**Product**
A six-axis collaborative robot arm for light bench work. It is sold from our catalogue to school labs, test labs and small shops.

**Why**
These buyers want to automate handling, pouring and testing. They have no room for a fence and no robot technician.

**Performance**
- Payload 2 kg at the tool flange
- Reach 625 mm, from shoulder axis to last axis
- Joint speed 135°/s
- Repeatability ±0.1 mm
- Travel each way: base and wrist joints 300°, elbow 135°, shoulder 110° from upright over a bench
- One shift a day for five years

**People and place**
- Mass 11 kg, so that one person can move it
- Stops when it touches someone
- Holds its position when stopped or without power
- Can be taught by leading it by hand, and shows its state
- No cables outside the arm
- Indoors, IP54

**Must fit**
- Bench: four M6 threads on a 104 mm circle, and two 5 mm pins 106 mm apart, midway between threads
- Tools: ISO 9409-1-50-4-M6
- Tool plug: M8, eight pins, with 24 V at 0.5 A, two inputs, two outputs and RS485
- Our separate controller: one lead at the foot, 48 V DC, 250 W at most for the whole arm

**Business**
- 1,500 a year
- Factory cost aim: €2,900
- A dealer can swap any joint's drive with hand tools

**Open**
Layout, materials, processes and suppliers are the designer's choice.

# The design

## What 2 kg at full stretch asks of the joints

The reach splits into 280 + 225 + 120 = 625 mm. With the wrist bent outward, the flange face lies further out: 505 + √(120² + 88²) = 654 mm from the shoulder axis. With estimated link masses, J2 holds 9.81 × (2.6×0.17 + 1.8×0.40 + 1.1×0.52 + 1.6×0.63 + 2×0.654) = 40 N m. These masses count the output shafts as steel; in 7075 they take about 1.5 N m off, which the sums below keep in hand.

| Joint | Holds, arm level | Drive, lasting / peak | Gear limit, average / peak |
|---|---|---|---|
| J2 | 40 N m | 45 / 70 | 51 / 70 |
| J3 | 18 N m | 45 / 70 | 51 / 70 |
| J4 | 5 N m | 6.5 / 17 | 11 / 36 |

J1 carries no weight about its axis, but it swings the whole arm. J5 and J6 hold less than J4.

## Choices that set the layout

| Question | Chosen | Alternative, and why it loses |
|---|---|---|
| Gear | strain wave, 100:1 | Planetary: 3′ of play is 0.57 mm at 654 mm |
| Drive sizes | large for J1–J3, small for J4–J6 | Large everywhere: the bought pieces add 0.35 kg a joint, and J2 then holds 45 N m, all that its motor can sustain |
| J2's gear | size 17, 60 mm across | Size 20, 70 mm across: its housing leaves 1 mm of wall in the 88 mm barrel |
| Elbow | links side by side | Fork: it must span a 114 mm drive, and needs a second bearing |
| Contact sensing | motor current and two encoders | Six torque sensors: too dear for €2,900 |

Side by side, the bellies of upper arm and forearm pass 58 mm apart. The wrist returns to the upper arm's side, so it limits the elbow. At 156° its barrel clears the upper arm by 225·sin 24° − 35 − 45 = about 12 mm. That crushes fingers, so a safety-rated limit in the controller ends travel at 135°, where 225·sin 45° − 80 = 79 mm remain. At any elbow angle it also keeps J4 and J5 from turning the wrist closer to upper arm or forearm than the 25 mm that fingers need.

## One cartridge, twice

Each joint is a cartridge that is built and run in on the bench. From the output inward come a crossed roller bearing, gear, frameless motor, brake, two encoder rings and drive board. One 49 mm board serves both sizes.

- **Speed:** 135°/s is 22.5 rpm, so the rotor turns at 2,250 rpm.
- **Bearing:** one crossed roller bearing takes the tilting load. At J1, 40 N m on its 42 mm roller circle amounts to 2 × 40/0.042 = 1.9 kN. The bearing that we order must bear several times that.
- **Rotor:** a 120 N wave washer keeps its two ball bearings loaded against the gear's thrust, which is 83 N at most.
- **Brake:** 0.8 N m × 100 = 80 N m on the large joints and 25 N m on the small ones, before friction. Springs close it when its supply is cut.

## Wires through a turning joint

A slip ring in every joint would cost too much, and travel is limited, so the wires may twist. Each cartridge has a cable tube with a 7.8 mm bore. Two power wires (only one in the last joint) and a four-core lead lie in it as a loose helix. It swings 1.4 mm off centre and fills a radius of 1.6 + 0.8 + 1.4 = 3.8 mm, against 3.9 mm. A grommet and an anchor grip the wires, so that no twist reaches a plug. The plugs pass through the tube, so a lead is fitted finished.

Motors, brakes and logic have separate 48 V rails. A stop cuts the first two, while logic and gripper stay alive.

## Links that open but don't twist

The output screws and plugs must be reached, so five links have a removable cover. A plastic cover adds little stiffness, and an open trough twists. Taken as an 88 × 38 mm box with 4 mm walls, the upper arm has a torsion constant of about 3,300 mm⁴ when open and 500,000 mm⁴ when closed. A cast 3 mm web therefore closes both long links under their covers. Its two windows, which the sand core needs, give some of that back.

The shoulder is an elbow, and its cover bares only the rear half of J1's output screws. A separate hub is screwed to J1 first. The shoulder is warmed to 90 °C and shrunk onto it, with a dowel and twelve radial screws under the seam band.

## Materials and processes at 1,500 a year

| Pieces | Material | Process | What it asks of the shape |
|---|---|---|---|
| Base and five links | A356 | gravity die casting (the links on sand cores), milling, paint | 4 mm walls, 1.5° draft, 1.5 mm stock |
| Covers | ABS | injection moulding, paint | 2.2–2.5 mm walls, bosses along the pull |
| Hubs, tool flange, motor housings, bearing plates | 6061-T6 | turning, drilling or milling | round forms from bar |
| Gear housings, rotor and output shafts | 7075-T6 | turning; seal tracks hard anodised | round steps, holes along the axis; flats milled on the rotor shafts |
| Clamp rings, retainers | C45 | turning | round steps, holes along the axis |
| Cup washers | C45 | laser cutting | flat |
| Cable tubes | 304 | turned and ground from pipe | plain tube |
| Seam bands, grommets, button | silicone | moulding | small undercuts allowed |
| Base plate, magnetic shields | DC01 | laser cutting, zinc | flat |

Milling hollow links from solid would waste most of the block. High-pressure casting needs dearer dies and would break the sand cores. Gears, motors, brakes, bearings, seals, encoder rings and connectors are bought.

## Building it and taking it apart

Work runs from the foot outward. A cartridge is screwed into its link from the seam side, and its bus is plugged in. Beyond the shoulder, the next link, with its band, then goes onto the output and is screwed down through its own cover opening. Tool hub, tool board, flange and covers follow. The hand-guiding button and light ring sit in the last cover, next to the operator's hand.

## Against the brief

| Target | Verdict |
|---|---|
| 2 kg | Met by the drives' ratings with the load's centre at the flange face: J2 holds 40 of 45 N m, J4 5 of 6.5. About 100 mm further out J4 is at its limit. The output bearings' ratings are to be confirmed, and a heat run must show that the motors sustain their torque inside closed links |
| 625 mm | Met: 625 mm |
| 135°/s | To be tested under load on 48 V. Stretched out, J2 reaches it only if the contact tests allow 1.5 m/s at the flange |
| ±0.1 mm | To be tested. One pole pair of the rotor's encoder ring is 0.09° at the joint, or 1 mm at 654 mm, and has to be finely divided |
| Travel | Met, with the other joints turned clear: base and wrist 360°, elbow 135°; the shoulder reaches about 130° before the elbow meets the bench |
| Five years | To be tested. J2's gear is rated at 31 N m for long life, so turning steadily at full stretch shortens it to (31/40)³ = 47%. The controller holds J2's average speed there to 47% of the gear's rated 2,000 rpm, which is 56°/s at the joint; the gear's rated life must then cover 5 × 250 × 8 = 10,000 h |
| 11 kg | Not shown: the estimate of about 10.8 kg leaves only 0.2 kg in hand, so all pieces must be weighed before release. Output shafts of C45 would add 120 cm³ × 5 g/cm³ = 0.6 kg and bring it to 11.4 kg, so they are 7075; their threads and seal tracks need a test |
| Stops on contact | To be tested. Stretched out, J2 alone moves the flange at 2.36 × 0.654 = 1.5 m/s, and J2, J3 and J4 together at 2.36 × (0.654 + 0.374 + 0.149) = 2.8 m/s, or √(2.8² + 1.5²) = 3.2 m/s with J1 turning too; a safety-rated cap in the controller limits the flange's speed, and its value must be set from measured contact force |
| Holds when stopped | Met: 80 against 40 N m, 25 against 5 |
| Hand teaching, state | Button and lamps are provided; the feel is to be tested |
| No outside cables | Met: from foot to flange, all wires run inside the links and cable tubes |
| IP54 | To be tested: lip seals, bands and foam gaskets |
| Bench, tool flange, tool plug, single lead | Met: four 6.6 mm holes for M6 on a 104 mm circle, two 5 mm pin holes 106 mm apart; four M6 threads on 50 mm to ISO 9409-1; M8 socket with eight pins for 24 V at 0.5 A, two inputs, two outputs and RS485; one 48 V connector at the foot |
| 250 W | Met: the controller holds the motor rail to 4 A, so all three rails at their limits take (4 + 0.7 + 0.5) A × 48 V = 250 W. With 5.2 A for the motors it would be 307 W. J2's motor alone can give 0.7 N m × 236 rad/s = 165 W of the rail's 192 W, so the controller slows joints that lift together |
| Drive swap | Missed at J1, where refitting the shoulder needs heat; met at J2 and J3. J4 to J6 come out only in turn from the tool end, and the last cover's screws lie under the button, which must be worked out of its bonded ring: to be tested. J1's hub must become a sliding fit; whether dowel and screws then hold it is to be worked out |
| 1,500 a year | Met by the choice of processes: 1,500 in 250 working days is 6 arms a day, which one die or mould for each piece makes easily |
| €2,900 | Not costed; quotes for castings and bought pieces are needed first. Two drive sizes, one drive board, gravity dies and no torque sensors serve it |

Still open: the twisting leads are wear parts, and cycling them over the full travel must show whether they last five years; if not, they need a longer twisting length. There are no hard stops, so software keeps the ranges, including the wrist's 25 mm from the arm.

Not yet in the model below, so next: redraw J1's hub before release. The model also lets the elbow turn to 156°, as its limit of 135° lies in the controller alone. The limits on speed and on the wrist's distance belong there too, and have yet to be programmed and proven.

design.py (build123d, millimetres) builds the pieces and their assembly, and ends with product, the parts list, where each made piece names the folder of its shop programs. Its other words: bodies: what moves as one, the first standing still; joins: how the copies of a body hold; joints: a tree, each at 0 in the pose drawn; couples: gears, screws, belts and cables; cables: drawn only; order: each copy with the way it comes from, and how far; show: about six seconds of the product at work; stands: false if it is held, hung or bolted down; mounted: what a wall, door or bench holds; yearly: how many are made in a year; spec: the ratings, loads, sizes and flows of such a product; drives: what moves each axis; tools: tool points with their payload. Part 1 of 3:

FILE: design.py
"""Six-axis collaborative arm: 2 kg payload, 625 mm reach, 11 kg.

Six cast links with five moulded covers carry six drive cartridges of two sizes. Links are drawn upright,
with Y along J2 and Z along the link. The pieces of a cartridge are drawn on its axis, with z = 0 where
it seats in its link and +z toward the output.
"""

import functools
import math
from collections import defaultdict
from dataclasses import dataclass
from itertools import accumulate

from build123d import *


# ---------------------------------------------------------------- axes

SHOULDER_HEIGHT = 223.4
UPPER_ARM = 280
FOREARM = 225
WRIST_OFFSET = 117.5
WRIST_LENGTH = 120
FLANGE_FACE = 88
POSE = (0, -68, 113, 70, -60, 155)  # J1 to J6, from upright
TRAVEL = (360, 180, 156, 360, 360, 360)  # each way from upright; the controller ends J3's at 135
SPEED = 135
RATIO = 100

# ---------------------------------------------------------------- links and covers

COLUMN_D, ELBOW_D, WRIST_D = 88, 80, 70
BAND_W, NARROW_BAND_W, BAND_T = 7.5, 2.5, 1.5
BAND_STRETCH, LIP_ROOT, LIP_SQUEEZE = 0.01, 1.1, 0.5
JOINT_GAP = 0.5  # between two links, under the band
WALL = 4  # of the castings
STOCK = 1.5  # on cast faces that are machined
DRAFT = 1.5
COVER_WALL, WRIST_COVER_WALL = 2.5, 2.2
GASKET_GAP, GASKET_SQUEEZE = 0.8, 0.4
GASKET_FROM, GASKET_TO = 0.3, 2.1  # under the skin
SLEEVE_D = 64.8  # the wrist castings under their covers
CABLE_HOLE_D = 14  # through each link's floor

FOOT_D, FOOT_H = 120, 21
FLARE = ((49.5, 42), (45, 78))  # radius and height: the middle and the top of the flare
FOOT_BORE = 80
BOLT_PCD, BOLT_HOLE, BOLT_POCKET, BOLT_SEAT = 104, 6.6, 12, 27
FOOT_PIN = 5
PLATE_D, PLATE_T, PLATE_PLAY, PLATE_RECESS, PLATE_PCD = 95, 1.52, 0.8, 3.3, 88
PLATE_REBATE = 84  # for the plate's gasket
LEAD_HEIGHT, LEAD_D, LEAD_L = 8.5, 10.5, 27

UPPER_ARM_PARTING, FOREARM_PARTING = WRIST_OFFSET, -10
UPPER_ARM_WIDTHS, FOREARM_WIDTHS = (91, 84), (82, 72.4)  # at the parting, at each end
UPPER_ARM_BELLY, FOREARM_BELLY = 38, 31.5  # the casting's depth between its bosses
COVER_SCREW, COVER_BOSS_D, COVER_BORE, COVER_FLOOR = 2.5, 8.2, 5.2, 2.2
LUG_D, LUG_DEPTH = 7, 12
WEB_T, WEB_FILLET, WEB_RIM = 3, 2, 6  # the web that closes a long link under its cover; its rim round the two axes
FEED_LUG_W = 16  # the lugs through which the metal feeds a long link's seat ring
PRINT_D, PRINT_Z = 26, 66  # the web's window for the core's second print
SHOULDER_SCREWS = ((36.5, 6), (34, -28))  # x and z, on both sides
UPPER_ARM_SCREWS = ((32, 20), (33, 152), (23, UPPER_ARM + 29))
FOREARM_SCREWS = ((29, 14), (27, 120), (21.5, FOREARM + 19.5))
WRIST_SCREW = (19, -25.5, -21)  # where the boss of the first wrist's cover bears, on both sides
FLUTE_ANGLES = (-38, -19, 0, 19, 38)

# The covers' edges seen along X: y, z and corner radius.
SHOULDER_EDGE = ((0, 60, 0), (0, -43, 15), (-60, -46, 0), (-60, 60, 0))
WRIST_1_EDGE = ((-35, -50, 0), (-35, -4.5, 14), (4.5, -4.5, 4), (4.5, 36.5, 14), (50, 36.5, 0), (50, -50, 0))
WRIST_2_EDGE = ((-46.5, -50, 0), (-46.5, 3, 8), (21.5, 6, 8), (21.5, 50, 0), (-75, 50, 0), (-75, -50, 0))

HEAD_BACK, HEAD_EDGE, HEAD_WAIST = -62.5, -57.5, 22  # second wrist, along J6: crown, its rim, widest place
HEAD_BACK_D, HEAD_WAIST_D, HEAD_BLEND = 69.2, 70.8, 11
NECK_TOP_D = 68  # the neck narrows into the barrel
LIGHT_D, BUTTON_D, KEY_D, LIGHT_FLOOR = 55, 47, 12, -57
LIGHT_PCD, LIGHT_PIPE_D = 52, 2.4
BUTTON_REBATE, BUTTON_SQUEEZE = (49.4, 1), 0.15  # under the light ring: diameter and height
HOOP, HEAD_LUG_Y = (56, 64), -47.2  # the cast hoop that carries the end cover, and the face of its lugs

# Tool flange: ISO 9409-1-50-4-M6.
ISO_D, ISO_H, ISO_PCD, ISO_BORE, ISO_BORE_DEPTH, ISO_M, ISO_PIN = 63, 7, 50, 31.5, 6, 6, 6
TOOL_HUB_D, TOOL_SCREW_PCD, TOOL_ROOM_D, TOOL_ROOM_DEPTH = 62, 55, 42, 8
TOOL_SOCKET_BACK, TOOL_SOCKET_L = 13.5, 7.5  # from the flange face; how far it stands out
CONNECTOR_THREAD = 8
TOOL_BOARD_D, TOOL_BOARD_PCD, TOOL_BOARD_ANGLE, TOOL_SPACER = 41, 35.6, 150, 3
SHOULDER_HUB_D, HUB_BORE, SHRINK_FIT, RADIAL_SCREWS = 76, 25, 0.05, 12
LEDGE_BORE, LEDGE_T, LEDGE_PCD, JACK_ANGLE = 62, 5, 69, 10  # the shoulder's ledge on its hub

# ---------------------------------------------------------------- drive cartridges: all

SLIP, SNUG, BOND, PRESS = 0.03, 0.01, 0.05, 0.01  # on the diameter
RING_FIT, TIGHT = 0.012, 0.03  # interference of a ball bearing's outer ring, and of a dowel
LEAD_IN = 0.4
PITCH = {2: 0.4, 2.5: 0.45, 3: 0.5, 4: 0.7, 5: 0.8, 6: 1, 8: 1}
TAP_DRILL = {2: 1.6, 2.5: 2.05, 3: 2.5, 4: 3.3, 5: 4.2, 6: 5, 8: 7}
CLEARANCE = {2: 2.4, 2.5: 2.9, 3: 3.4, 4: 4.5, 5: 5.5}
HEAD = {2: (3.8, 1.5), 2.5: (4.5, 2), 3: (5.5, 2.5), 4: (7, 3), 5: (8.5, 4)}  # ISO 4762: diameter and key
DOWEL_D, DOWEL_L, CUP_DOWEL_L, CUP_DOWEL_SUNK = 3, 8, 10, 4.2

SPLINE_Z, SPLIT_Z, FLANGE_Z = 9, 7, 18  # circular spline's back, joint between the housings, screw face
PLATE_RIM, RING_T, RETAINER_T = 4, 3, 5
ROLLER_PROUD, CLAMP_GAP = 1.5, 0.3  # the crossed roller bearing out of its housing, and the retainer off the housing
SHIM_T, PINCH = 0.5, 0.02  # the shim at the inner ring is picked in steps of 0.02 to leave this pinch
LIP_GRIP = 0.3  # a lip seal's free bore under its shaft
CUP_WASHER_T, CUP_WASHER_BORE = 1.9, 10.4
O_RING_CORD, O_RING_ROOM = 1, (2.8, 0.8)  # the rebate's extra diameter and depth
PILOT_DEPTH = 1.5
ROTOR_BEARING = (15, 24, 5)  # 6802
TUBE_BEARING = (10, 15, 4)  # 6700
SHAFT_SEAL = (15, 21, 3)
SHAFT_D, SHAFT_END_D, SHAFT_BORE, SHAFT_FLATS, SHAFT_SHOULDER = 15, 14.96, 11, 14, 17
TUBE_D, TUBE_BORE = 10, 7.8
FRONT_BEARING_Z, STACK_Z, MAGNET_OVER, COLLAR_T = -0.5, -4.5, 2, 1
CAM_HUB_D, CAM_HUB_L, SET_SCREW_L = 22, 5, 4
CIRCLIP_GROOVE, CIRCLIP_SLOT, CIRCLIP_T, CIRCLIP_EDGE = 14.3, 1.1, 1, 1.5  # DIN 471 15 x 1
GEAR_TORQUE = {17: (51, 70), 14: (11, 36)}  # by frame size: the limits on average torque and on repeated peaks
WAVE_WASHER_D, WAVE_WASHER_BORE, WAVE_WASHER_SLIT, WAVE_WASHER_DRAWN = 23.6, 18.8, 1, 1.1
WAVE_WASHER_T, WAVE_WASHER_GAP, WAVE_WASHER_FREE, WAVES = 0.5, 0.7, 1.6, 3  # 120 N, against the gear's thrust of 83 N at most
BRAKE_L, BRAKE_PCD, BRAKE_BORE, BRAKE_SUNK = 13, 42, 25, 2.7
BRAKE_FLANGE_T, BRAKE_DISC_D, BRAKE_DISC_T = 1.5, 35, 2.4
SHIELD_D, SHIELD_BORE, SHIELD_T = 48, 26, 0.76
PILLAR_L, PILLAR_STUD, PILLAR_THREAD = 7, 6, 5
READER_GAP, READER_R = 1.3, (14.5, 11.24)  # from the rings to the board, whose readers are 0.9 high; radii of the rotor's and the output's reader
ROTOR_RING, ROTOR_HUB_D, ROTOR_WEB = (30.4, 35), 20, (-1.2, -2.2)  # heights in the rings count from the brake's back
OUTPUT_RING_D, OUTPUT_HUB_D, OUTPUT_HUB = 29, 16, (-1.9, -4.8)
RING_FACE, RING_STOP, RING_BEARING_Z = READER_GAP - SHIELD_T - PILLAR_L, 3.5, -1.3
RING_SCREW_Z, RING_SCREW_L = -3.5, 3
RING_FLATS_PLAY = 0.15  # across the flats of the rotor's ring; the retaining compound fills it
GUARD_D, GUARD_T, GUARD_L, GUARD_BORE = 11, 1.2, 3, 6.5
BOARD_D, BOARD_T, BOARD_BORE, BUTTON_BOARD_D = 49, 1.6, 12, 56
LEAD_SLOT_W, LEAD_WAY_D, LEAD_WAY_R = 7, 14, 22.3  # for the motor's leads: in the housing, and in the small seat rings
BUS_PITCH, BUS_D, BUS_SLOT = 1.6, 1.6, 1.3  # the three bus wires lie side by side, pinched in slots
CLIP_T, CLIP_W, CLIP_SCREW_X = 1.2, 6, 7
FLANGE_ANGLE, RETAINER_ANGLE, BRAKE_ANGLE = 22.5, 11.25, 30
SOCKET_WALL, PLUG_END = 0.6, 7
STACK_WAYS, STACK_PITCH, STACK_AT, STACK_SOCKET_H = 4, 2, (14, 3), 4.5  # the header between the last drive board and the button board


@dataclass(frozen=True)
class Connector:
    """A keyed crimp plug, and its side-entry socket on pads. The bus's two plugs pass a cable tube, and the tool lead's the socket's thread."""

    ways: int
    pitch: float
    amps: float
    width: float  # of the plug
    height: float
    rows: int = 1

    @property
    def wire_h(self):
        return SOCKET_WALL + self.height / 2

    def across(self, pin):
        return self.pitch / self.rows * (pin - (self.ways + 1) / 2)


POWER, SIGNAL, MOTOR, TOOL = Connector(2, 2.5, 8, 5.2, 2.6), Connector(4, 1, 1, 4.8, 2.6), Connector(5, 3, 10, 15.4, 3.6), Connector(8, 1, 1, 5, 3.2, rows=2)
BUS_SOCKETS = ((POWER, -3.3), (SIGNAL, 3.3))
# Ports of a board: angle, radius, mouth outward (1) or inward (-1), and each socket with its place across.
DRIVE_PORTS = {"in": (90, 15, 1, BUS_SOCKETS), "out": (300, 18.5, -1, BUS_SOCKETS), "motor": (180, 14.5, 1, ((MOTOR, 0),))}
TOOL_PORTS = {"in": (90, 15.5, -1, BUS_SOCKETS), "tool": (270, 7, -1, ((TOOL, 13.5),))}


@dataclass(frozen=True)
class Drive:
    """The sizes of one cartridge."""

    name: str
    gear: int  # frame size of the strain wave set
    pitch_d: float
    spline: tuple  # outside, width, bolt circle, screws
    cup: tuple  # length, room round it
    boss: tuple  # outside, thickness, bolt circle, screw
    cup_dowel_pcd: float
    roller: tuple  # crossed roller bearing: bore, outside, width, roller circle, roller
    seal: tuple
    pilot_d: float  # in the link
    nose_d: float
    retainer_pcd: float
    flange: tuple  # outside, bolt circle, screw, thickness of the link's seat ring
    output: tuple  # outside, thickness, bolt circle, screw, screws, the link's floor under the heads
    stator: tuple  # outside, stack, end winding, inside, bare rim, slots
    rotor: tuple  # outside, bore, poles
    body_d: float
    brake_d: float
    torque: tuple  # lasting and peak, at the joint: the motor's, less the losses in gear, seal and bearings, times the ratio
    ratings: tuple  # motor's torque and current, brake's torque

    @property
    def spline_front(self):
        return SPLINE_Z + self.spline[1]

    @property
    def cup_front(self):
        return SPLINE_Z + self.cup[0]

    @property
    def roller_z(self):
        return self.cup_front + RING_T

    @property
    def roller_front(self):
        return self.roller_z + self.roller[2]

    @property
    def nose_front(self):
        return self.roller_front - ROLLER_PROUD

    @property
    def retainer_seat(self):
        return self.roller_front + RETAINER_T - 2.7

    @property
    def output_z(self):
        return self.roller_front + RETAINER_T + JOINT_GAP + self.output[1]

    @property
    def floor_z(self):
        return self.output_z + self.output[5]

    @property
    def cam_front(self):
        return self.spline_front + CAM_HUB_L

    @property
    def shaft_front(self):
        return self.cam_front + CIRCLIP_SLOT + CIRCLIP_EDGE

    @property
    def stack_back(self):
        return STACK_Z - self.stator[1]

    @property
    def wall_z(self):
        return math.floor(self.stack_back - self.stator[2] - 1.2)

    @property
    def housing_back(self):
        return self.wall_z - ROTOR_BEARING[2] - WAVE_WASHER_GAP

    @property
    def brake_back(self):
        return self.housing_back - BRAKE_L

    @property
    def shaft_back(self):
        return self.brake_back + RING_STOP

    @property
    def tube_back(self):
        return self.brake_back + RING_FACE + GUARD_T

    @property
    def board_back(self):
        return self.brake_back - SHIELD_T - PILLAR_L - BOARD_T


LARGE = Drive("Large", 17, 43.18, spline=(60, 6.5, 54, 12), cup=(27.9, 45), boss=(27.2, 3.6, 19, 5), cup_dowel_pcd=21.3, roller=(30, 55, 10, 42.1, 3.8),
              seal=(40, 47, 4), pilot_d=64, nose_d=68, retainer_pcd=61.5, flange=(75.5, 70, 3, 7.5), output=(62, 6, 52, 4, 8, 6.5),
              stator=(60, 14, 4.5, 43, 1.8, 18), rotor=(41.8, 33, 20), body_d=63.6, brake_d=56, torque=(45, 70), ratings=(0.7, 5, 0.8))
SMALL = Drive("Small", 14, 35.56, spline=(50, 6, 44, 6), cup=(24.5, 37), boss=(23, 3, 17, 3), cup_dowel_pcd=18.5, roller=(25, 41, 8, 32.7, 3),
              seal=(30, 37, 4), pilot_d=50, nose_d=54, retainer_pcd=47.5, flange=(60, 55, 2.5, 7), output=(44, 4.5, 36, 3, 6, 4),
              stator=(45, 8, 3.2, 30, 1.5, 18), rotor=(29.2, 21.5, 20), body_d=49.6, brake_d=47, torque=(6.5, 17), ratings=(0.16, 2, 0.25))


@dataclass(frozen=True)
class Joint:
    """Where a cartridge sits. seat: its frame in the link that holds it; origin: the next link's origin there; face: the link's end, from the seat."""

    name: str
    drive: Drive
    seat: Plane
    origin: tuple
    face: float
    barrel: float
    band: float = BAND_W

    @property
    def out(self):
        """The cartridge's frame in the link that it drives."""
        return Plane(self.seat.origin - Vector(self.origin), self.seat.x_dir, self.seat.z_dir)

    @property
    def spigot_d(self):
        return self.barrel - 2 * BAND_T


J1 = Joint("J1", LARGE, Plane((0, 0, 75), (-1, 0, 0), (0, 0, 1)), (0, 0, SHOULDER_HEIGHT), 54, COLUMN_D)
J2 = Joint("J2", LARGE, Plane((0, 38, 0), (1, 0, 0), (0, 1, 0)), (0, 0, 0), 20.5, COLUMN_D)
J3 = Joint("J3", LARGE, Plane((0, 62, UPPER_ARM), (-1, 0, 0), (0, -1, 0)), (0, 0, UPPER_ARM), 21.5, ELBOW_D, NARROW_BAND_W)
J4 = Joint("J4", SMALL, Plane((0, 25, FOREARM), (1, 0, 0), (0, 1, 0)), (0, WRIST_OFFSET, FOREARM), 14, WRIST_D)
J5 = Joint("J5", SMALL, Plane((0, 0, 27.5), (-1, 0, 0), (0, 0, 1)), (0, 0, WRIST_LENGTH), 29, WRIST_D)
J6 = Joint("J6", SMALL, Plane((0, 10, 0), (1, 0, 0), (0, 1, 0)), (0, 0, 0), 35, WRIST_D)
JOINTS = (J1, J2, J3, J4, J5, J6)
TOOL_FACE = FLANGE_FACE - J6.seat.origin.Y  # from the seat of J6
RADIAL_Z, RADIAL_SEAT = J1.face + 4.3, J1.spigot_d / 2 - 1.9  # the shoulder's screws, under the band
RADIAL_POCKET = (9.4, 1.7)  # for their heads: width and corner radius
RADIAL_ANGLE = 180 / RADIAL_SCREWS
TOOL_BOARD_Z = SMALL.floor_z + TOOL_SPACER
STACK_L = J6.seat.origin.Y + SMALL.board_back - HEAD_LUG_Y  # from the last drive board to the button board

# ---------------------------------------------------------------- drawing helpers

UP = (Align.CENTER, Align.CENTER, Align.MIN)
DOWN = (Align.CENTER, Align.CENTER, Align.MAX)


def slope(angle):
    return math.tan(math.radians(angle))


def polar(pcd, count, start=0):
    turns = (math.radians(start + 360 * k / count) for k in range(count))
    return [(pcd / 2 * math.cos(t), pcd / 2 * math.sin(t)) for t in turns]


def both_sides(points):
    return [(side * x, *rest) for x, *rest in points for side in (1, -1)]


def front(z):
    return Plane.XY.offset(z)


def back(z):
    """A face that looks toward -z. Its y runs the other way."""
    return Plane((0, 0, z), (1, 0, 0), (0, 0, -1))


def radial(radius, angle, z):
    way = Vector(1, 0, 0).rotate(Axis.Z, angle)
    return Plane(way * radius + Vector(0, 0, z), (0, 0, 1), way)


def within(frame, plane):
    """A plane that is given in a frame, in the coordinates of that frame's piece."""
    return Plane(frame.location * plane.location)


def outline(profile):
    """Radius and z of each corner of a turned profile, whose rows are (diameter, z) or (diameter, z, chamfer)."""
    corners, points = [Vector(row[0] / 2, row[1]) for row in profile], []
    for k, (row, here) in enumerate(zip(profile, corners)):
        if len(row) > 2:
            points += [here + (near - here).normalized() * row[2] for near in (corners[k - 1], corners[(k + 1) % len(corners)])]
        else:
            points.append(here)
    return [(p.X, p.Y) for p in points]


def section(profile):
    return Face(Wire.make_polygon([(r, 0, z) for r, z in outline(profile)]))


def rounded(rows):
    """A face in XY through corners (x, y, radius)."""
    face = Face(Wire.make_polygon([row[:2] for row in rows]))
    for x, y, radius in (row for row in rows if row[2]):
        face = face.fillet_2d(radius, [face.vertices().sort_by_distance((x, y, 0))[0]])
    return face


def turned(profile, frame=Plane.XY):
    return frame * Solid.revolve(section(profile), 360, Axis.Z)


def cast_round(rows, frame=Plane.XY):
    """A round feature of a casting or moulding, through corners (diameter, z, radius)."""
    return frame * Solid.revolve(Plane.XZ * rounded([(d / 2, z, r) for d, z, r in rows]), 360, Axis.Z)


def ring(bore, outside, z0, z1, edge=0):
    corner = (edge,) if edge else ()
    return [(bore, z0, *corner), (outside, z0, *corner), (outside, z1, *corner), (bore, z1, *corner)]


@dataclass
class Holes:
    """Equal holes at points of a face. depth is that of the full diameter; kind is drill, tap, ream or flat (a flat bottom); above: how far out the tool starts to cut."""

    name: str
    face: Plane
    points: list
    d: float
    depth: float
    kind: str = "drill"
    above: float = 0

    @property
    def drill_d(self):
        return TAP_DRILL[self.d] if self.kind == "tap" else round(self.d - 0.1, 1) if self.kind == "ream" else self.d

    @property
    def drill_depth(self):
        return self.depth + (2 * PITCH[self.d] if self.kind == "tap" else 0.8 if self.kind == "ream" else 0)

    @property
    def point(self):
        return 0 if self.kind == "flat" else 0.3 * self.drill_d

    def places(self, z=0):
        return [self.face.location * Pos(x, y, z) for x, y in self.points]

    def cutters(self):
        tapped = [(self.d, -self.depth), (self.drill_d, -self.depth), (self.drill_d, -self.drill_depth)]
        profile = [(0, self.above), (self.d, self.above), *(tapped if self.kind == "tap" else [(self.d, -self.drill_depth)])]
        cutter = turned(profile + [(0, -self.drill_depth - self.point)])
        return [place * cutter for place in self.places()]


def drill(holes):
    for group in holes:
        add(group.cutters(), mode=Mode.SUBTRACT)


# ---------------------------------------------------------------- flowing skins

CIRCLE, EIGHTH = math.cos(math.radians(45)), math.cos(math.radians(22.5))


def spans(rail, legs):
    """Control points of the straights and rounded corners along a rail."""
    rail, result = [Vector(p) for p in rail], []
    last = rail[0]
    for a, corner, c, (before, after) in zip(rail, rail[1:], rail[2:], legs):
        start, end = corner + (a - corner).normalized() * before, corner + (c - corner).normalized() * after
        result += [[last, start], [start, corner, end]]
        last = end
    return result + [[last, rail[-1]]]


@dataclass
class Tube:
    """A smooth tube that bends in the YZ plane. Its rails run along the outer crest, the side and the inner crest, through
    corners (half width, y, z). Each corner is rounded over the lengths in legs; flank is the inner blend half-way round."""

    outer: list
    side: list
    inner: list
    outer_legs: list
    side_legs: list
    flank_legs: list
    inner_legs: list

    def nets(self, way):
        """Patches of one half: those of the outer quarter, then those of the two inner eighths."""
        share = slope(22.5)
        flank = [(s[0] + (i[0] - s[0]) * share, s[1] + (i[1] - s[1]) * share, s[2] + (i[2] - s[2]) * share) for s, i in zip(self.side, self.inner)]
        rails = spans(self.outer, self.outer_legs), spans(self.side, self.side_legs), spans(flank, self.flank_legs), spans(self.inner, self.inner_legs)
        across = lambda row, part: [Vector(way * part * p.X, p.Y, p.Z) for p in row]
        outer, inner = [], []
        for o, s, f, i in zip(*rails):
            middle = [(p + q) / 2 for p, q in zip(across(f, 1), across(i, share))]
            outer.append(([across(o, 0), across(o, 1), across(s, 1)], CIRCLE))
            inner += [([across(s, 1), across(f, 1), middle], EIGHTH), ([middle, across(i, share), across(i, 0)], EIGHTH)]
        return outer + inner

    def faces(self, way):
        weights = lambda net, round_: [[w, w] if len(net[0]) == 2 else [w, w * CIRCLE, w] for w in (1, round_, 1)]
        return [Face.make_bezier_surface(net, weights(net, round_)) for net, round_ in self.nets(way)]

    def solid(self):
        faces = self.faces(1) + self.faces(-1)
        edges = Shell(faces).edges()
        for k in (0, -1):
            centre, radius = Vector(0, *self.side[k][1:]), self.side[k][0]
            normal = (Vector(0, *self.outer[k][1:]) - centre).cross(Vector(1, 0, 0)).normalized()
            on_end = lambda p: abs((p - centre).dot(normal)) < 1e-6 and (p - centre).length < radius + 0.1
            faces.append(Face(Wire([e for e in edges if on_end(e @ 0) and on_end(e @ 1)])))
        return Solid(Shell(faces)).fix()

    def flutes(self, starts, ends, radius, depth, fullness, angles=FLUTE_ANGLES):
        """Cutters for lens-shaped flutes along the outer crest, from where starts(point) holds to where ends(point) does."""
        cutters = []
        for angle in angles:
            u = 0.5 + slope((abs(angle) - 45) / 2) / (2 * slope(22.5))
            faces = self.faces(1 if angle >= 0 else -1)[: 2 * len(self.outer_legs) + 1]
            line = [(face, k / 60) for face in faces for k in range(60)]
            points = [face.position_at(u, v) for face, v in line]
            first = next(k for k, p in enumerate(points) if starts(p))
            last = next(k for k, p in enumerate(points) if k > first and ends(p))
            run = [0, *accumulate((b - a).length for a, b in zip(points[first:last], points[first + 1 : last + 1]))]
            circles = []
            for n in range(15):
                k = max(i for i, s in enumerate(run[:-1]) if s <= run[-1] * n / 14)
                part = (run[-1] * n / 14 - run[k]) / (run[k + 1] - run[k])
                (face, v), along = line[first + k], points[first + k + 1] - points[first + k]
                normal = face.normal_at(u, v + part / 60) * (1 if angle >= 0 else -1) * self.handed
                sunk = (depth + 0.3) * (1 - abs(n / 7 - 1) ** fullness) - 0.3
                centre = points[first + k] + along * part + normal * (radius - sunk)
                circles.append(Wire.make_circle(radius, Plane(centre, normal, along - normal * along.dot(normal))))
            cutters.append(Solid.make_loft(circles))
        return cutters

    @property
    def handed(self):
        """1 if the normals of the right half's outer patches point outward."""
        return math.copysign(1, self.faces(1)[0].normal_at(0.5, 0.5).X)


def elbow(d, first, second, length, outer, flank, inner, wall=0):
    """Two barrels that meet square at the origin. first and second: the ways (y, z) in which they point."""
    r = d / 2 - wall
    reach = [v + (1 if wall else 0) for v in length]
    at = lambda a, b: (r, first[0] * a + second[0] * b, first[1] * a + second[1] * b)
    rails = ([at(reach[0], s * r), at(s * r, s * r), at(s * r, reach[1])] for s in (-1, 0, 1))
    return Tube(*rails, [(outer - wall,) * 2], [(8, 8)], [(flank + wall,) * 2], [(inner + wall,) * 2])


def beam(length, parting, mouths, widths, crowns, tips, belly, blends, wall=0):
    """A long link with a boss at each end. For each end: mouths (y, diameter), width at the parting, height of the cover, its run-out at the tip, blend of the boss."""
    way = math.copysign(1, parting - mouths[0][0])
    ends = []
    for (y, d), width, crown, z, out in zip(mouths, widths, crowns, (0, length), (-1, 1)):
        r, w, floor = d / 2 - wall, width / 2 - wall, parting - way * (belly - wall)
        root = r + (w - r) * (floor - y) / (parting - y)
        ends.append(([(r, y, z + out * r), (w, parting + way * (crown - wall), z + out * w)], [(r, y, z), (w, parting, z)], [(r, y, z - out * r), (root, floor, z - out * root)]))
    rails = (a + b[::-1] for a, b in zip(*ends))
    outer_legs = [(crowns[0] - wall, tips[0] - wall), (tips[1] - wall, crowns[1] - wall)]
    return Tube(*rails, outer_legs, [(1, 5), (5, 1)], [(2 * b + wall,) * 2 for b in blends], [(b + wall,) * 2 for b in blends])


def mouth(joint):
    """A casting's end at the cartridge that it holds, with its stock."""
    return joint.seat.offset(joint.face + STOCK).origin


def heel(joint):
    """A casting's end at the cartridge that drives it, with its stock."""
    return joint.out.offset(joint.face + JOINT_GAP - STOCK).origin


def shoulder_tube(wall=0):
    return elbow(COLUMN_D, (0, -1), (1, 0), (-heel(J1).Z, mouth(J2).Y), 42, 18, 6, wall)


def upper_arm_tube(wall=0):
    return beam(UPPER_ARM, UPPER_ARM_PARTING, ((heel(J2).Y, COLUMN_D - 0.4), (mouth(J3).Y, ELBOW_D)), UPPER_ARM_WIDTHS, (36, 36), (40, 34), UPPER_ARM_BELLY, (12, 14), wall)


def forearm_tube(wall=0):
    return beam(FOREARM, FOREARM_PARTING, ((heel(J3).Y, ELBOW_D - 0.2), (mouth(J4).Y, WRIST_D)), FOREARM_WIDTHS, (33, 30), (29, 23), FOREARM_BELLY, (13, 13), wall)


def wrist_tube(wall=0):
    return elbow(WRIST_D, (-1, 0), (0, 1), (-heel(J4).Y, mouth(J5).Z), 28, 28, 11, wall)


def region(edge, inset=0, half_width=50):
    """All that lies on a cover's side of its edge."""
    face = rounded(edge)
    if inset:
        face = Face(face.outer_wire().offset_2d(-inset, Kind.INTERSECTION))
    return Solid.extrude(Plane.YZ.offset(-half_width) * face, (2 * half_width, 0, 0))


def beam_edge(parting, way, length):
    return ((parting, -70, 0), (parting, length + 70, 0), (parting + way * 60, length + 70, 0), (parting + way * 60, -70, 0))


UPPER_ARM_EDGE = beam_edge(UPPER_ARM_PARTING, 1, UPPER_ARM)
FOREARM_EDGE = beam_edge(FOREARM_PARTING, -1, FOREARM)

# The faces on which the covers' bosses bear, looking toward the cover, and the screws on them.
SHOULDER_LUGS = Plane((0, 0, 0), (1, 0, 0), (0, -1, 0)), both_sides(SHOULDER_SCREWS)
UPPER_ARM_LUGS = Plane((0, UPPER_ARM_PARTING, 0), (-1, 0, 0), (0, 1, 0)), both_sides(UPPER_ARM_SCREWS)
FOREARM_LUGS = Plane((0, FOREARM_PARTING, 0), (1, 0, 0), (0, -1, 0)), both_sides(FOREARM_SCREWS)
WRIST_1_LUGS = Plane((0, *WRIST_SCREW[1:]), (1, 0, 0), (0, 1, -1)), both_sides([(WRIST_SCREW[0], 0)])
BOARD_SCREWS = polar(BRAKE_PCD, 3)
HOOP_FACE = Plane((0, HEAD_LUG_Y, 0), (1, 0, 0), (0, -1, 0))
WRIST_2_LUGS = HOOP_FACE.offset(BOARD_T), BOARD_SCREWS  # the button board lies between

# ---------------------------------------------------------------- features that the links share: all


def seat_pad(joint, d, reach=3):
    """The metal round a cartridge, from the back of its seat ring to the link's end."""
    z = -joint.drive.flange[3]
    return cast_round([(0, z, 0), (d, z, 1.5), (d, joint.face + STOCK + reach, 0), (0, joint.face + STOCK + reach, 0)], joint.seat)


def seat_core(joint, reach=2):
    """The cast hole for a cartridge, in front of the seat ring."""
    d, end = joint.drive.flange[0] + 0.5 - 2 * STOCK, joint.face + STOCK + reach
    return cast_round([(0, STOCK, 0), (d - 1, STOCK, 1.5), (d - 1 + 2 * slope(DRAFT) * end, end, 0), (0, end, 0)], joint.seat)


def ring_core(joint):
    """The cast hole in the seat ring, which widens toward the back."""
    d, z = joint.drive.pilot_d - 2 * STOCK, -joint.drive.flange[3] - 1
    return turned([(0, z), (d, z), (d - 0.8, STOCK + 1), (0, STOCK + 1)], joint.seat)


def lead_way(joint):
    """Where a small cartridge's motor and brake leads pass the seat ring."""
    return within(joint.seat, Plane((*polar(2 * LEAD_WAY_R, 1, DRIVE_PORTS["motor"][0])[0], 0)))


def seat_cut(joint):
    """Pilot bore with the leads' way, seat face, room for the flange, and the link's end face."""
    d, room = joint.drive, joint.drive.flange[0] + 0.5
    z, top = -d.flange[3] - 1, joint.face + STOCK + 1
    cut = turned([(0, z), (d.pilot_d, z), (d.pilot_d, 0, LEAD_IN), (room, 0), (room, joint.face), (joint.barrel + 4, joint.face), (joint.barrel + 4, top), (0, top)], joint.seat)
    return cut.fuse(turned([(0, z), (LEAD_WAY_D, z), (LEAD_WAY_D, 1), (0, 1)], lead_way(joint))) if d is SMALL else cut


def seat_holes(joint):
    _, pcd, m, thick = joint.drive.flange
    return [Holes("cartridge threads", joint.seat, polar(pcd, 8, FLANGE_ANGLE), m, 8.5, "tap"),
            Holes("cartridge dowel hole", joint.seat, [(pcd / 2, 0)], DOWEL_D + SLIP, thick, "ream")]


def floor_top(joint):
    """The back of the floor that is screwed to an output; the heads are sunk in it."""
    return joint.drive.floor_z + (1 if joint.drive is LARGE else 2.5)


def floor_pad(joint, d, draft=DRAFT, top=None):
    start, top = joint.face - 3, top or floor_top(joint)
    return cast_round([(0, start, 0), (d + 2 * slope(draft) * (top - start), start, 0), (d, top, 2), (0, top, 0)], joint.out)


def nose_core(joint, reach=2):
    """The cast pocket over a cartridge's nose."""
    start, end = joint.face - STOCK - reach, joint.drive.output_z - PILOT_DEPTH
    d = joint.barrel - 7.4 + 2 * slope(DRAFT) * reach
    return cast_round([(0, start, 0), (d, start, 0), (d - 2 * slope(DRAFT) * (end - start), end, 2), (0, end, 0)], joint.out)


def spigot_cut(joint):
    """The link's end face, and the spigot for the seam band."""
    start, end, edge = joint.face - STOCK - 1, joint.face + JOINT_GAP, joint.face + joint.band
    return turned([(0, start), (joint.barrel + 4, start), (joint.barrel + 4, edge), (joint.spigot_d, edge), (joint.spigot_d, end), (0, end)], joint.out)


def floor_cut(joint):
    """The recess that centres a link on its output."""
    d = joint.drive
    mouth_z = d.output_z - PILOT_DEPTH
    return turned([(0, mouth_z - 1), (d.output[0] + 2 * LEAD_IN + 2, mouth_z - 1), (d.output[0], mouth_z + LEAD_IN), (d.output[0], d.output_z), (0, d.output_z)], joint.out)


def output_dowel(drive):
    return polar(drive.output[2], 1, 180 / drive.output[4])


def floor_holes(drive, frame, sunk=1):
    """Through the floor, from the output's side."""
    _, _, pcd, m, count, floor = drive.output
    face, flipped = within(frame, back(drive.output_z)), [(x, -y) for x, y in output_dowel(drive)]
    return [Holes("screw holes", face, polar(pcd, count), CLEARANCE[m], floor + sunk + 0.5),
            Holes("dowel hole", face, flipped, DOWEL_D + SLIP, floor + sunk + 0.5, "ream"),
            Holes("cable hole", face, [(0, 0)], CABLE_HOLE_D, floor + sunk + 0.5)]


def link_floor_holes(joint):
    return floor_holes(joint.drive, joint.out, floor_top(joint) - joint.drive.floor_z)


def spot_faces(joint, above=4):
    _, _, pcd, m, count, _ = joint.drive.output
    return [Holes("spot faces", joint.out.offset(joint.drive.floor_z), polar(pcd, count), HEAD[m][0] + 1, 0, "flat", above)]


def lug_holes(lugs):
    return [Holes("cover threads", *lugs, COVER_SCREW, 7, "tap")]


def lugs(face, points, depth, above, draft=DRAFT, width=LUG_D):
    """Bosses for the cover's screws, each run out into the wall beside it."""
    result = []
    for x, y in points:
        far = Vector(x, y - FOREARM * (face == FOREARM_LUGS[0]) - UPPER_ARM * (face == UPPER_ARM_LUGS[0]))
        way = far.normalized() if abs(far.Y) < 30 and draft else Vector(math.copysign(1, x), 0)
        place = face.location * Location((x + 10 * way.X, y + 10 * way.Y, above), math.degrees(math.atan2(way.Y, way.X)))
        with BuildPart() as lug:
            with BuildSketch():
                SlotOverall(20 + LUG_D, width)
            extrude(amount=-(depth + above), taper=-draft)
        result.append(place * lug.part)
    return result


# ---------------------------------------------------------------- base


@functools.cache
def base_skin():
    top = mouth(J1).Z
    with BuildPart() as skin:
        with BuildSketch(Plane.XZ):
            with BuildLine():
                Polyline(FLARE[1], (COLUMN_D / 2, top), (0, top), (0, -STOCK), (FOOT_D / 2 + 0.3, -STOCK), (FOOT_D / 2 - 0.3, FOOT_H))
                Spline((FOOT_D / 2 - 0.3, FOOT_H), FLARE[0], FLARE[1], tangents=[(-0.6, 0.8), (-0.02, 1)])
            make_face()
        revolve(axis=Axis.Z)
        fillet(skin.edges().filter_by(GeomType.CIRCLE).filter_by_position(Axis.Z, FOOT_H - 0.1, FOOT_H + 0.1), 6)
    return skin.part


def base_rooms():
    """The hollows over and under the seat ring."""
    seat, under, top = J1.seat.origin.Z, J1.seat.origin.Z - LARGE.flange[3], mouth(J1).Z + 2
    upper = cast_round([(0, seat + STOCK, 0), (LARGE.flange[0] + 1.5, seat + STOCK, 1.5), (COLUMN_D - 2 * WALL, top, 0), (0, top, 0)])
    lower = cast_round([(0, -STOCK - 2, 0), (FOOT_BORE, -STOCK - 2, 0), (FOOT_BORE - 4, under, 3), (0, under, 0)])
    return upper, lower.fuse(ring_core(J1))


BASE_CONNECTOR = Plane((0, 0.8 - FOOT_D / 2, LEAD_HEIGHT), (1, 0, 0), (0, -1, 0))


def base_holes():
    return {"top": seat_holes(J1) + [Holes("bolt pockets", front(BOLT_SEAT), polar(BOLT_PCD, 4, 45), BOLT_POCKET, 0, "flat", 50)],
            "foot": [Holes("bolt holes for M6", back(0), polar(BOLT_PCD, 4, 45), BOLT_HOLE, BOLT_SEAT + 0.5),
                     Holes("table pin holes", back(0), polar(BOLT_PCD + 2, 2), FOOT_PIN, 8, "ream"),
                     Holes("plate threads", back(PLATE_RECESS), polar(PLATE_PCD, 4, FLANGE_ANGLE), 3, 6, "tap")],
            "side": [Holes("connector seat", BASE_CONNECTOR, [(0, 0)], LEAD_D + 0.5, 0, "flat", 2),
                     Holes("connector thread", BASE_CONNECTOR, [(0, 0)], 8, CONNECTOR_THREAD + 1.5, "tap"),
                     Holes("wire way", BASE_CONNECTOR, [(0, 0)], TAP_DRILL[8], 20)]}


def make_base():
    with BuildPart() as base:
        add(base_skin())
        add(base_rooms(), mode=Mode.SUBTRACT)
        add(seat_cut(J1), mode=Mode.SUBTRACT)
        Cylinder(FOOT_D, 2 * STOCK, align=DOWN, mode=Mode.SUBTRACT)
        Cylinder((PLATE_D + PLATE_PLAY) / 2, PLATE_RECESS, align=UP, mode=Mode.SUBTRACT)
        Cylinder(PLATE_REBATE / 2, PLATE_RECESS + GASKET_GAP, align=UP, mode=Mode.SUBTRACT)
        for holes in base_holes().values():
            drill(holes)
    return base.part


def make_base_plate():
    with BuildPart() as plate:
        Cylinder(PLATE_D / 2, PLATE_T, align=UP)
        with PolarLocations(PLATE_PCD / 2, 4, -FLANGE_ANGLE):
            Hole(CLEARANCE[3] / 2)
    return plate.part


def make_base_gasket():
    """Foam strip on the plate, inside its screws, at its free thickness."""
    outside = PLATE_REBATE - 0.4
    return turned_piece(ring(outside - 2 * (GASKET_TO - GASKET_FROM), outside, 0, GASKET_GAP + GASKET_SQUEEZE))


# ---------------------------------------------------------------- shoulder

SHOULDER_HUB_TOP = LARGE.floor_z


def shoulder_hub_profile():
    """The shoulder is warmed to 90 C and shrunk onto its rim."""
    start, rim = J1.face + JOINT_GAP, SHOULDER_HUB_D + SHRINK_FIT
    return [(HUB_BORE, LARGE.output_z, LEAD_IN), (LARGE.output[0], LARGE.output_z), (LARGE.output[0], start + 1, LEAD_IN), (LARGE.nose_d + 1, start + 1), (LARGE.nose_d + 1, start),
            (rim, start, LEAD_IN), (rim, SHOULDER_HUB_TOP, 0.8), (HUB_BORE, SHOULDER_HUB_TOP, 0.8)]


def radial_planes(radius, frame=Plane.XY):
    return [within(frame, radial(radius, RADIAL_ANGLE * (2 * k + 1), RADIAL_Z)) for k in range(RADIAL_SCREWS)]


SHOULDER_DOWEL = [(0, LEDGE_PCD / 2)]


def shoulder_hub_holes():
    return {"axial": floor_holes(LARGE, Plane.XY, 0)[:2],
            "jig": [Holes("shoulder thread", p, [(0, 0)], 3, 8, "tap") for p in radial_planes((SHOULDER_HUB_D + SHRINK_FIT) / 2)]
            + [Holes("shoulder dowel hole", front(SHOULDER_HUB_TOP), SHOULDER_DOWEL, DOWEL_D - TIGHT, DOWEL_L / 2, "ream")]}


def make_shoulder_hub():
    with BuildPart() as hub:
        revolve(section(shoulder_hub_profile()), Axis.Z)
        for holes in shoulder_hub_holes().values():
            drill(holes)
    return hub.part


@functools.cache
def shoulder_core():
    """All that the sand core fills."""
    under, top, d = SHOULDER_HUB_TOP - STOCK, SHOULDER_HUB_TOP + LEDGE_T, SHOULDER_HUB_D - 2 * STOCK
    collar = turned([(0, J1.face - 5), (COLUMN_D - 4, J1.face - 5), (COLUMN_D - 4, top + 5), (SHOULDER_HUB_D - 2, top), (0, top)], J1.out)
    socket = turned([(0, J1.face - 14), (d, J1.face - 14), (d, under), (LEDGE_BORE, under), (LEDGE_BORE, top + 2), (0, top + 2)], J1.out)
    with BuildPart() as core:
        add(shoulder_tube(WALL).solid())
        add([collar, seat_pad(J2, COLUMN_D - 4), *lugs(*SHOULDER_LUGS, LUG_DEPTH, 0, 0)], mode=Mode.SUBTRACT)
        add([region(SHOULDER_EDGE), seat_core(J2, 12), ring_core(J2), socket])
    return core.part


def shoulder_hub_cut():
    start = J1.face + JOINT_GAP
    return turned([(0, start - 1), (SHOULDER_HUB_D + 2 * LEAD_IN + 2, start - 1), (SHOULDER_HUB_D, start + LEAD_IN), (SHOULDER_HUB_D, SHOULDER_HUB_TOP), (0, SHOULDER_HUB_TOP)], J1.out)


def shoulder_holes():
    """Two screws in the jacking threads, driven through the cover's opening, lift the shoulder off its hub and dowel."""
    ledge, jacks = within(J1.out, back(SHOULDER_HUB_TOP)), both_sides(polar(LEDGE_PCD, 1, -JACK_ANGLE))
    return {"J2": seat_holes(J2), "cover": lug_holes(SHOULDER_LUGS),
            "ledge": [Holes("dowel hole", ledge, [(x, -y) for x, y in SHOULDER_DOWEL], DOWEL_D + SLIP, LEDGE_T + 0.5, "ream"), Holes("jacking threads", ledge, jacks, 4, LEDGE_T + 1.6, "tap")],
            "radial": [Holes("screw hole", p, [(0, 0)], 3.2, 3.5) for p in radial_planes(RADIAL_SEAT, J1.out)]}


def make_shoulder():
    with BuildPart() as shoulder:
        add(shoulder_tube().solid())
        add(shoulder_core(), mode=Mode.SUBTRACT)
        add([seat_cut(J2), spigot_cut(J1)], mode=Mode.SUBTRACT)
        add(shoulder_hub_cut(), mode=Mode.SUBTRACT)
        with BuildSketch(J1.out.offset(J1.face)):
            with PolarLocations(RADIAL_SEAT + 5, RADIAL_SCREWS, RADIAL_ANGLE):
                RectangleRounded(10, *RADIAL_POCKET)
        extrude(amount=J1.band, mode=Mode.SUBTRACT)
        for holes in shoulder_holes().values():
            drill(holes)
    return shoulder.part


# ---------------------------------------------------------------- upper arm and forearm


def beam_rooms(tube, driven, held, cover_lugs):
    """The hollows of a long link: the well over its floor, and the box under its web, which a sand core fills through two windows."""
    (face, screws), over = cover_lugs, STOCK + 12
    floor = (driven.out.offset(floor_top(driven)).origin - face.origin).dot(face.z_dir)
    depth = abs((held.seat.origin - face.origin).dot(face.z_dir)) - 3
    posts = lugs(face, screws[:-2], depth, over + 1, 0.5) + lugs(face, screws[-2:], depth, over + 1, 0.5, FEED_LUG_W)

    def window(d, z, start, corner=0):
        return cast_round([(0, start, 0), (d, start, corner), (d + (1 if corner else -1) * slope(DRAFT) * (over - start), over, 0), (0, over, 0)], Plane(face.location * Pos(0, z)))

    with BuildPart() as well:
        add(window(driven.barrel - 2 * WEB_RIM, 0, floor, 2))
        add(posts, mode=Mode.SUBTRACT)
    with BuildPart() as box:
        add(tube(WALL).solid())
        split(bisect_by=face.offset(-WEB_T), keep=Keep.BOTTOM)
        fillet(box.faces().sort_by(Axis(face.origin, face.z_dir))[-1].edges(), WEB_FILLET)
        add([window(PRINT_D, PRINT_Z, -WEB_T - 1), window(held.barrel - 2 * WEB_RIM, held.origin[2], -WEB_T - 1)])
        add([floor_pad(driven, driven.barrel - 4, top=floor_top(driven) - floor + 2), seat_pad(held, held.barrel - 3), *posts], mode=Mode.SUBTRACT)
        add(ring_core(held))
    return well.part, box.solids().sort_by(SortBy.VOLUME)[-1]


@functools.cache
def upper_arm_rooms():
    return beam_rooms(upper_arm_tube, J2, J3, UPPER_ARM_LUGS)


@functools.cache
def forearm_rooms():
    return beam_rooms(forearm_tube, J3, J4, FOREARM_LUGS)


def clip_place(held, cover_lugs):
    """Where the bus is clipped to a long link's web."""
    return Plane(cover_lugs[0].location * Pos(0, held.origin[2] / 2))


def beam_holes(driven, held, cover_lugs):
    clip = Holes("clip thread", clip_place(held, cover_lugs), [(CLIP_SCREW_X, 0)], 2.5, WEB_T + 1.2, "tap")
    return {"bosses": link_floor_holes(driven) + seat_holes(held), "cover": spot_faces(driven) + lug_holes(cover_lugs) + [clip]}


def long_link(tube, rooms, edge, driven, held, cover_lugs):
    with BuildPart() as link:
        add(tube().solid())
        add(region(edge), mode=Mode.SUBTRACT)
        add(rooms, mode=Mode.SUBTRACT)
        add([nose_core(driven), seat_core(held)], mode=Mode.SUBTRACT)
        add([spigot_cut(driven), floor_cut(driven), seat_cut(held)], mode=Mode.SUBTRACT)
        for holes in beam_holes(driven, held, cover_lugs).values():
            drill(holes)
    return link.part


def make_upper_arm():
    return long_link(upper_arm_tube, upper_arm_rooms(), UPPER_ARM_EDGE, J2, J3, UPPER_ARM_LUGS)


def make_forearm():
    return long_link(forearm_tube, forearm_rooms(), FOREARM_EDGE, J3, J4, FOREARM_LUGS)


# ---------------------------------------------------------------- wrists


@functools.cache
def wrist_1_core():
    """All that the sand core fills."""
    face, points = WRIST_1_LUGS
    posts = [turned([(0, -18), (COVER_BOSS_D, -18), (COVER_BOSS_D - 0.6, 0), (0, 0)], Plane(face.location * Pos(*p))) for p in points]
    with BuildPart() as core:
        add(wrist_tube(WALL).solid())
        add(region(WRIST_1_EDGE))
        add([floor_pad(J4, SLEEVE_D, 0), seat_pad(J5, SLEEVE_D - 0.8), *posts], mode=Mode.SUBTRACT)
        add([seat_core(J5, 12), ring_core(J5)])
    return core.part


def wrist_1_holes():
    return {"J4": link_floor_holes(J4), "J5": seat_holes(J5), "spot": spot_faces(J4), "cover": lug_holes(WRIST_1_LUGS)}


def make_wrist_1():
    with BuildPart() as wrist:
        add(wrist_tube().solid())
        add([wrist_1_core(), nose_core(J4)], mode=Mode.SUBTRACT)
        add([spigot_cut(J4), floor_cut(J4), seat_cut(J5)], mode=Mode.SUBTRACT)
        for holes in wrist_1_holes().values():
            drill(holes)
    return wrist.part


HEAD_AXIS = Plane((0, 0, 0), (0, 0, 1), (0, 1, 0))  # z along J6, the seam of round faces under the cover
CROWN_R = ((HEAD_BACK_D / 2) ** 2 + (HEAD_EDGE - HEAD_BACK) ** 2) / (2 * (HEAD_EDGE - HEAD_BACK))


def crown(d):
    """Where the end cover's crown lies along J6 at a diameter."""
    return HEAD_BACK + CROWN_R - math.sqrt(CROWN_R**2 - (d / 2) ** 2)


@functools.cache
def wrist_2_skin():
    barrel = turned([(0, HEAD_EDGE), (HEAD_BACK_D, HEAD_EDGE), (HEAD_WAIST_D, HEAD_WAIST), (HEAD_WAIST_D, HEAD_WAIST + 14), (WRIST_D, mouth(J6).Y), (0, mouth(J6).Y)], HEAD_AXIS)
    with BuildPart() as skin:
        add(barrel)
        with Locations(Location(heel(J5), 90)):
            Cone(WRIST_D / 2 + 0.1, NECK_TOP_D / 2, -heel(J5).Z, align=UP)
        fillet(skin.edges().filter_by(GeomType.BSPLINE), HEAD_BLEND)
    return skin.part


def hoop():
    """A hoop behind the J6 drive, whose three lugs carry the button board and the end cover."""
    rim = HEAD_LUG_Y - WRIST_2_EDGE[0][0]
    with BuildPart() as part:
        with BuildSketch(HOOP_FACE.offset(rim)):
            Circle(HOOP[1] / 2)
            Circle(HOOP[0] / 2, mode=Mode.SUBTRACT)
            with PolarLocations(BRAKE_PCD / 2 + 5, 3):
                SlotCenterToCenter(10, LUG_D + 1)
            Circle(HOOP[1] / 2, mode=Mode.INTERSECT)
        extrude(amount=-WALL)
        with BuildSketch(HOOP_FACE.offset(rim)):
            with Locations(*BOARD_SCREWS):
                Circle(LUG_D / 2)
        extrude(amount=STOCK - rim, taper=DRAFT)
    return part.part


@functools.cache
def wrist_2_core():
    """All that the sand core fills."""
    inside, floor = WRIST_D - 2 * WALL, J5.out.offset(floor_top(J5)).origin.Z - 0.5
    with BuildPart() as core:
        add(turned([(0, HEAD_EDGE), (inside, HEAD_EDGE), (inside, J6.seat.origin.Y), (0, J6.seat.origin.Y)], HEAD_AXIS))
        add(cast_round([(0, floor, 0), (inside - 3, floor, 2), (inside - 3, 0, 0), (0, 0, 0)]))
        add(region(WRIST_2_EDGE))
        add([seat_pad(J6, SLEEVE_D), hoop()], mode=Mode.SUBTRACT)
        add([seat_core(J6, 12), ring_core(J6)])
    return core.part


def wrist_2_holes():
    """The spot-facing drill passes through the sleeve of J6, and leaves the driver's way."""
    return {"J5": link_floor_holes(J5), "J6": seat_holes(J6), "spot": spot_faces(J5, WRIST_D),
            "hoop": [Holes("lugs' faces", HOOP_FACE, BOARD_SCREWS, LUG_D + 1, 0, "flat", STOCK + 0.5), Holes("cover threads", HOOP_FACE, BOARD_SCREWS, COVER_SCREW, WALL + 2, "tap")]}


def make_wrist_2():
    with BuildPart() as wrist:
        add(wrist_2_skin())
        add([wrist_2_core(), nose_core(J5)], mode=Mode.SUBTRACT)
        add([spigot_cut(J5), floor_cut(J5), seat_cut(J6)], mode=Mode.SUBTRACT)
        for holes in wrist_2_holes().values():
            drill(holes)
    return wrist.part


# ---------------------------------------------------------------- covers


@dataclass
class Moulding:
    """A moulded cover: its fluted outside, the room in it, its edge, its bosses, and the holes that the cavity's pins form."""

    outside: Solid
    room: Solid
    edge: tuple
    bosses: list
    pins: list


def cover_bosses(face, points, height):
    boss = turned([(0, 0), (COVER_BOSS_D - 0.6, 0), (COVER_BOSS_D - 0.6 + 2 * slope(0.7) * height, height), (0, height)])
    return [face.location * Location((x, y, 0), 0 if x > 0 else 180) * boss for x, y in points]


def cover_pins(face, points, height):
    hole = CLEARANCE[COVER_SCREW]
    pin = turned([(0, 0), (hole, 0), (hole + 0.1, COVER_FLOOR), (COVER_BORE - 0.3, COVER_FLOOR), (COVER_BORE - 0.3 + 2 * slope(0.6) * height, height), (0, height)])
    return [face.location * Pos(*p) * pin for p in points]


def fluted(tube, wall, edge, cover_lugs, flutes, height=42):
    return Moulding(tube().solid().cut(*flutes), tube(wall).solid(), edge, cover_bosses(*cover_lugs, height), cover_pins(*cover_lugs, height))


@functools.cache
def shoulder_shell():
    flutes = shoulder_tube().flutes(lambda p: p.Z > -40, lambda p: p.Y > -4, 13, 1.35, 2.5)
    return fluted(shoulder_tube, COVER_WALL, SHOULDER_EDGE, SHOULDER_LUGS, flutes)


@functools.cache
def upper_arm_shell():
    flutes = upper_arm_tube().flutes(lambda p: p.Z > -24, lambda p: p.Z > UPPER_ARM + 14, 13, 1.1, 6, [a * 0.9 for a in FLUTE_ANGLES])
    return fluted(upper_arm_tube, COVER_WALL, UPPER_ARM_EDGE, UPPER_ARM_LUGS, flutes)


@functools.cache
def forearm_shell():
    flutes = forearm_tube().flutes(lambda p: p.Z > -14, lambda p: p.Z > FOREARM + 12, 11, 1.1, 6, [a * 0.85 for a in FLUTE_ANGLES])
    return fluted(forearm_tube, COVER_WALL, FOREARM_EDGE, FOREARM_LUGS, flutes)


@functools.cache
def wrist_1_shell():
    flutes = wrist_tube().flutes(lambda p: p.Y > -15, lambda p: p.Z > 32, 12, 0.8, 2.5)
    return fluted(wrist_tube, WRIST_COVER_WALL, WRIST_1_EDGE, WRIST_1_LUGS, flutes, 26)

def head_barrel(wall=0):
    """The barrel of the second wrist with its crown and the recess for the light ring, or the room inside it."""
    r0, r1, recess = HEAD_BACK_D / 2 - wall, HEAD_WAIST_D / 2 - wall, LIGHT_D / 2 + wall
    with BuildPart() as barrel:
        with BuildSketch(Plane.XZ):
            with BuildLine():
                Polyline((r0, HEAD_EDGE + wall), (r1, HEAD_WAIST), (0, HEAD_WAIST), (0, LIGHT_FLOOR + wall), (recess - 0.1, LIGHT_FLOOR + wall), (recess, crown(2 * recess) + wall))
                RadiusArc((recess, crown(2 * recess) + wall), (r0, HEAD_EDGE + wall), -CROWN_R)
            make_face()
            fillet(vertices().sort_by_distance((r0, HEAD_EDGE + wall, 0))[0], 3 - wall)
        revolve(axis=Axis.Z)
    return Plane((0, 0, 0), (1, 0, 0), (0, 1, 0)) * barrel.part


LIGHT_FACE = Plane((0, LIGHT_FLOOR, 0), (1, 0, 0), (0, -1, 0))
LIGHT_PIPES = polar(LIGHT_PCD, 3, 60)


@functools.cache
def wrist_2_shell():
    radius, flutes = 12, []
    for angle in FLUTE_ANGLES:  # they deepen toward the crown, so that the cavity draws off them
        way = Vector(0, 0, 1).rotate(Axis.Y, angle)
        start = way * (HEAD_WAIST_D / 2 + radius + 0.05) + Vector(0, HEAD_WAIST - 2, 0)
        end = way * (HEAD_BACK_D / 2 + radius - 0.5) + Vector(0, HEAD_BACK, 0)
        flutes.append(Solid.make_cylinder(radius, (end - start).length, Plane(start, way - (end - start) * (way.dot(end - start) / (end - start).length ** 2), end - start)))
    through = lambda d, p: turned([(0, -WRIST_COVER_WALL), (d, -WRIST_COVER_WALL), (d + 0.1, 1), (0, 1)], Plane(LIGHT_FACE.location * Pos(*p)))
    height = WRIST_2_LUGS[0].origin.Y - LIGHT_FLOOR
    pins = cover_pins(*WRIST_2_LUGS, height + 0.5) + [through(LIGHT_PIPE_D + 0.1, p) for p in LIGHT_PIPES] + [through(10, (0, 0))]
    return Moulding(head_barrel().cut(*flutes), head_barrel(WRIST_COVER_WALL), WRIST_2_EDGE, cover_bosses(*WRIST_2_LUGS, height - 1), pins)


def cover(shell):
    with BuildPart() as part:
        add(shell.room)
        add(shell.bosses, mode=Mode.SUBTRACT)
    hollow = part.part
    with BuildPart() as part:
        add(region(shell.edge, GASKET_GAP))
        add(shell.bosses)
        add(shell.outside, mode=Mode.INTERSECT)
        add(hollow, mode=Mode.SUBTRACT)
        add(shell.pins, mode=Mode.SUBTRACT)
    return part.part


def make_shoulder_cover():
    return cover(shoulder_shell())


def make_upper_arm_cover():
    return cover(upper_arm_shell())


def make_forearm_cover():
    return cover(forearm_shell())


def make_wrist_1_cover():
    return cover(wrist_1_shell())


def make_wrist_2_cover():
    return cover(wrist_2_shell())


def gasket(outside, inside, shell):
    """Foam strip on a cover's rim, at its free thickness."""
    with BuildPart() as strip:
        add(region(shell.edge, -GASKET_SQUEEZE))
        add(region(shell.edge, GASKET_GAP, 60), mode=Mode.SUBTRACT)
        add(outside, mode=Mode.INTERSECT)
        add([inside, *shell.bosses], mode=Mode.SUBTRACT)
    return strip.part


def make_gasket(tube, shell):
    return gasket(tube(GASKET_FROM).solid(), tube(GASKET_TO).solid(), shell)


def make_head_gasket():
    return gasket(head_barrel(GASKET_FROM), head_barrel(GASKET_TO), wrist_2_shell())


# The light ring and the button stand on the floor of the end cover's recess.
LIGHT_PIPE_L = WRIST_2_LUGS[0].origin.Y - LIGHT_FLOOR - 1.5
SWITCH_H, KEY_PLAY = 1.5, 0.5


def make_light_ring():
    """Its rebate traps the button's flange."""
    bore, outside, (rebate, height) = BUTTON_D - 0.1, LIGHT_D - 0.4, BUTTON_REBATE
    with BuildPart() as light:
        revolve(section([(bore, height), (rebate - 0.1, height), (rebate, 0), (outside - 0.1, 0), (outside, height),
                         (outside - 0.1, LIGHT_FLOOR - crown(outside)), (bore + 0.1, LIGHT_FLOOR - crown(bore))]), Axis.Z)
        with Locations(*LIGHT_PIPES):  # light pipes down to the lamps
            Cone(LIGHT_PIPE_D / 2 - 0.15, LIGHT_PIPE_D / 2, LIGHT_PIPE_L, align=DOWN)
    return light.part


def make_button():
    r, top, skin = BUTTON_D / 2, lambda d: LIGHT_FLOOR - crown(d), 2
    flange, thick = BUTTON_REBATE[0] / 2 - 0.3, BUTTON_REBATE[1] + BUTTON_SQUEEZE
    plunger = LIGHT_FLOOR - WRIST_2_LUGS[0].origin.Y + SWITCH_H + KEY_PLAY
    with BuildPart() as button:
        with BuildSketch(Plane.XZ):
            with BuildLine():
                Polyline((0, top(0)), (0, plunger), (2, plunger), (2.4, top(0) - skin), (r - 4, top(BUTTON_D - 8) - skin), (r - 3.8, 0),
                         (flange, 0), (flange, thick), (r - 0.05 + BUTTON_SQUEEZE, thick), (r, top(BUTTON_D)))
                TangentArc((0, top(0)), (r, top(BUTTON_D)), tangent=(1, 0))
            make_face()
            with Locations((KEY_D / 2, top(KEY_D) + 0.2)):  # the groove round the key
                Circle(0.6, mode=Mode.SUBTRACT)
        revolve(axis=Axis.Z)
    return button.part


def band(barrel, width):
    """Drawn at its free size. Stretched onto the driven link's spigot it lies flush, and its greased lip folds inward against the other link's end face."""
    bore = round((barrel - 2 * BAND_T) * (1 - BAND_STRETCH), 1)
    d = bore + 2 * BAND_T
    lip = [(d - 1, 0.9), (d - 2.8, 0.35 - LIP_SQUEEZE), (d - 1.9, -LIP_SQUEEZE), (d, 0.6)]
    return turned_piece([(bore, LIP_ROOT), *lip, (d, width - 0.3), (d - 0.6, width), (bore, width)])


def make_column_band():
    return band(COLUMN_D, BAND_W)


def make_elbow_band():
    return band(ELBOW_D, NARROW_BAND_W)


def make_wrist_band():
    return band(WRIST_D, BAND_W)
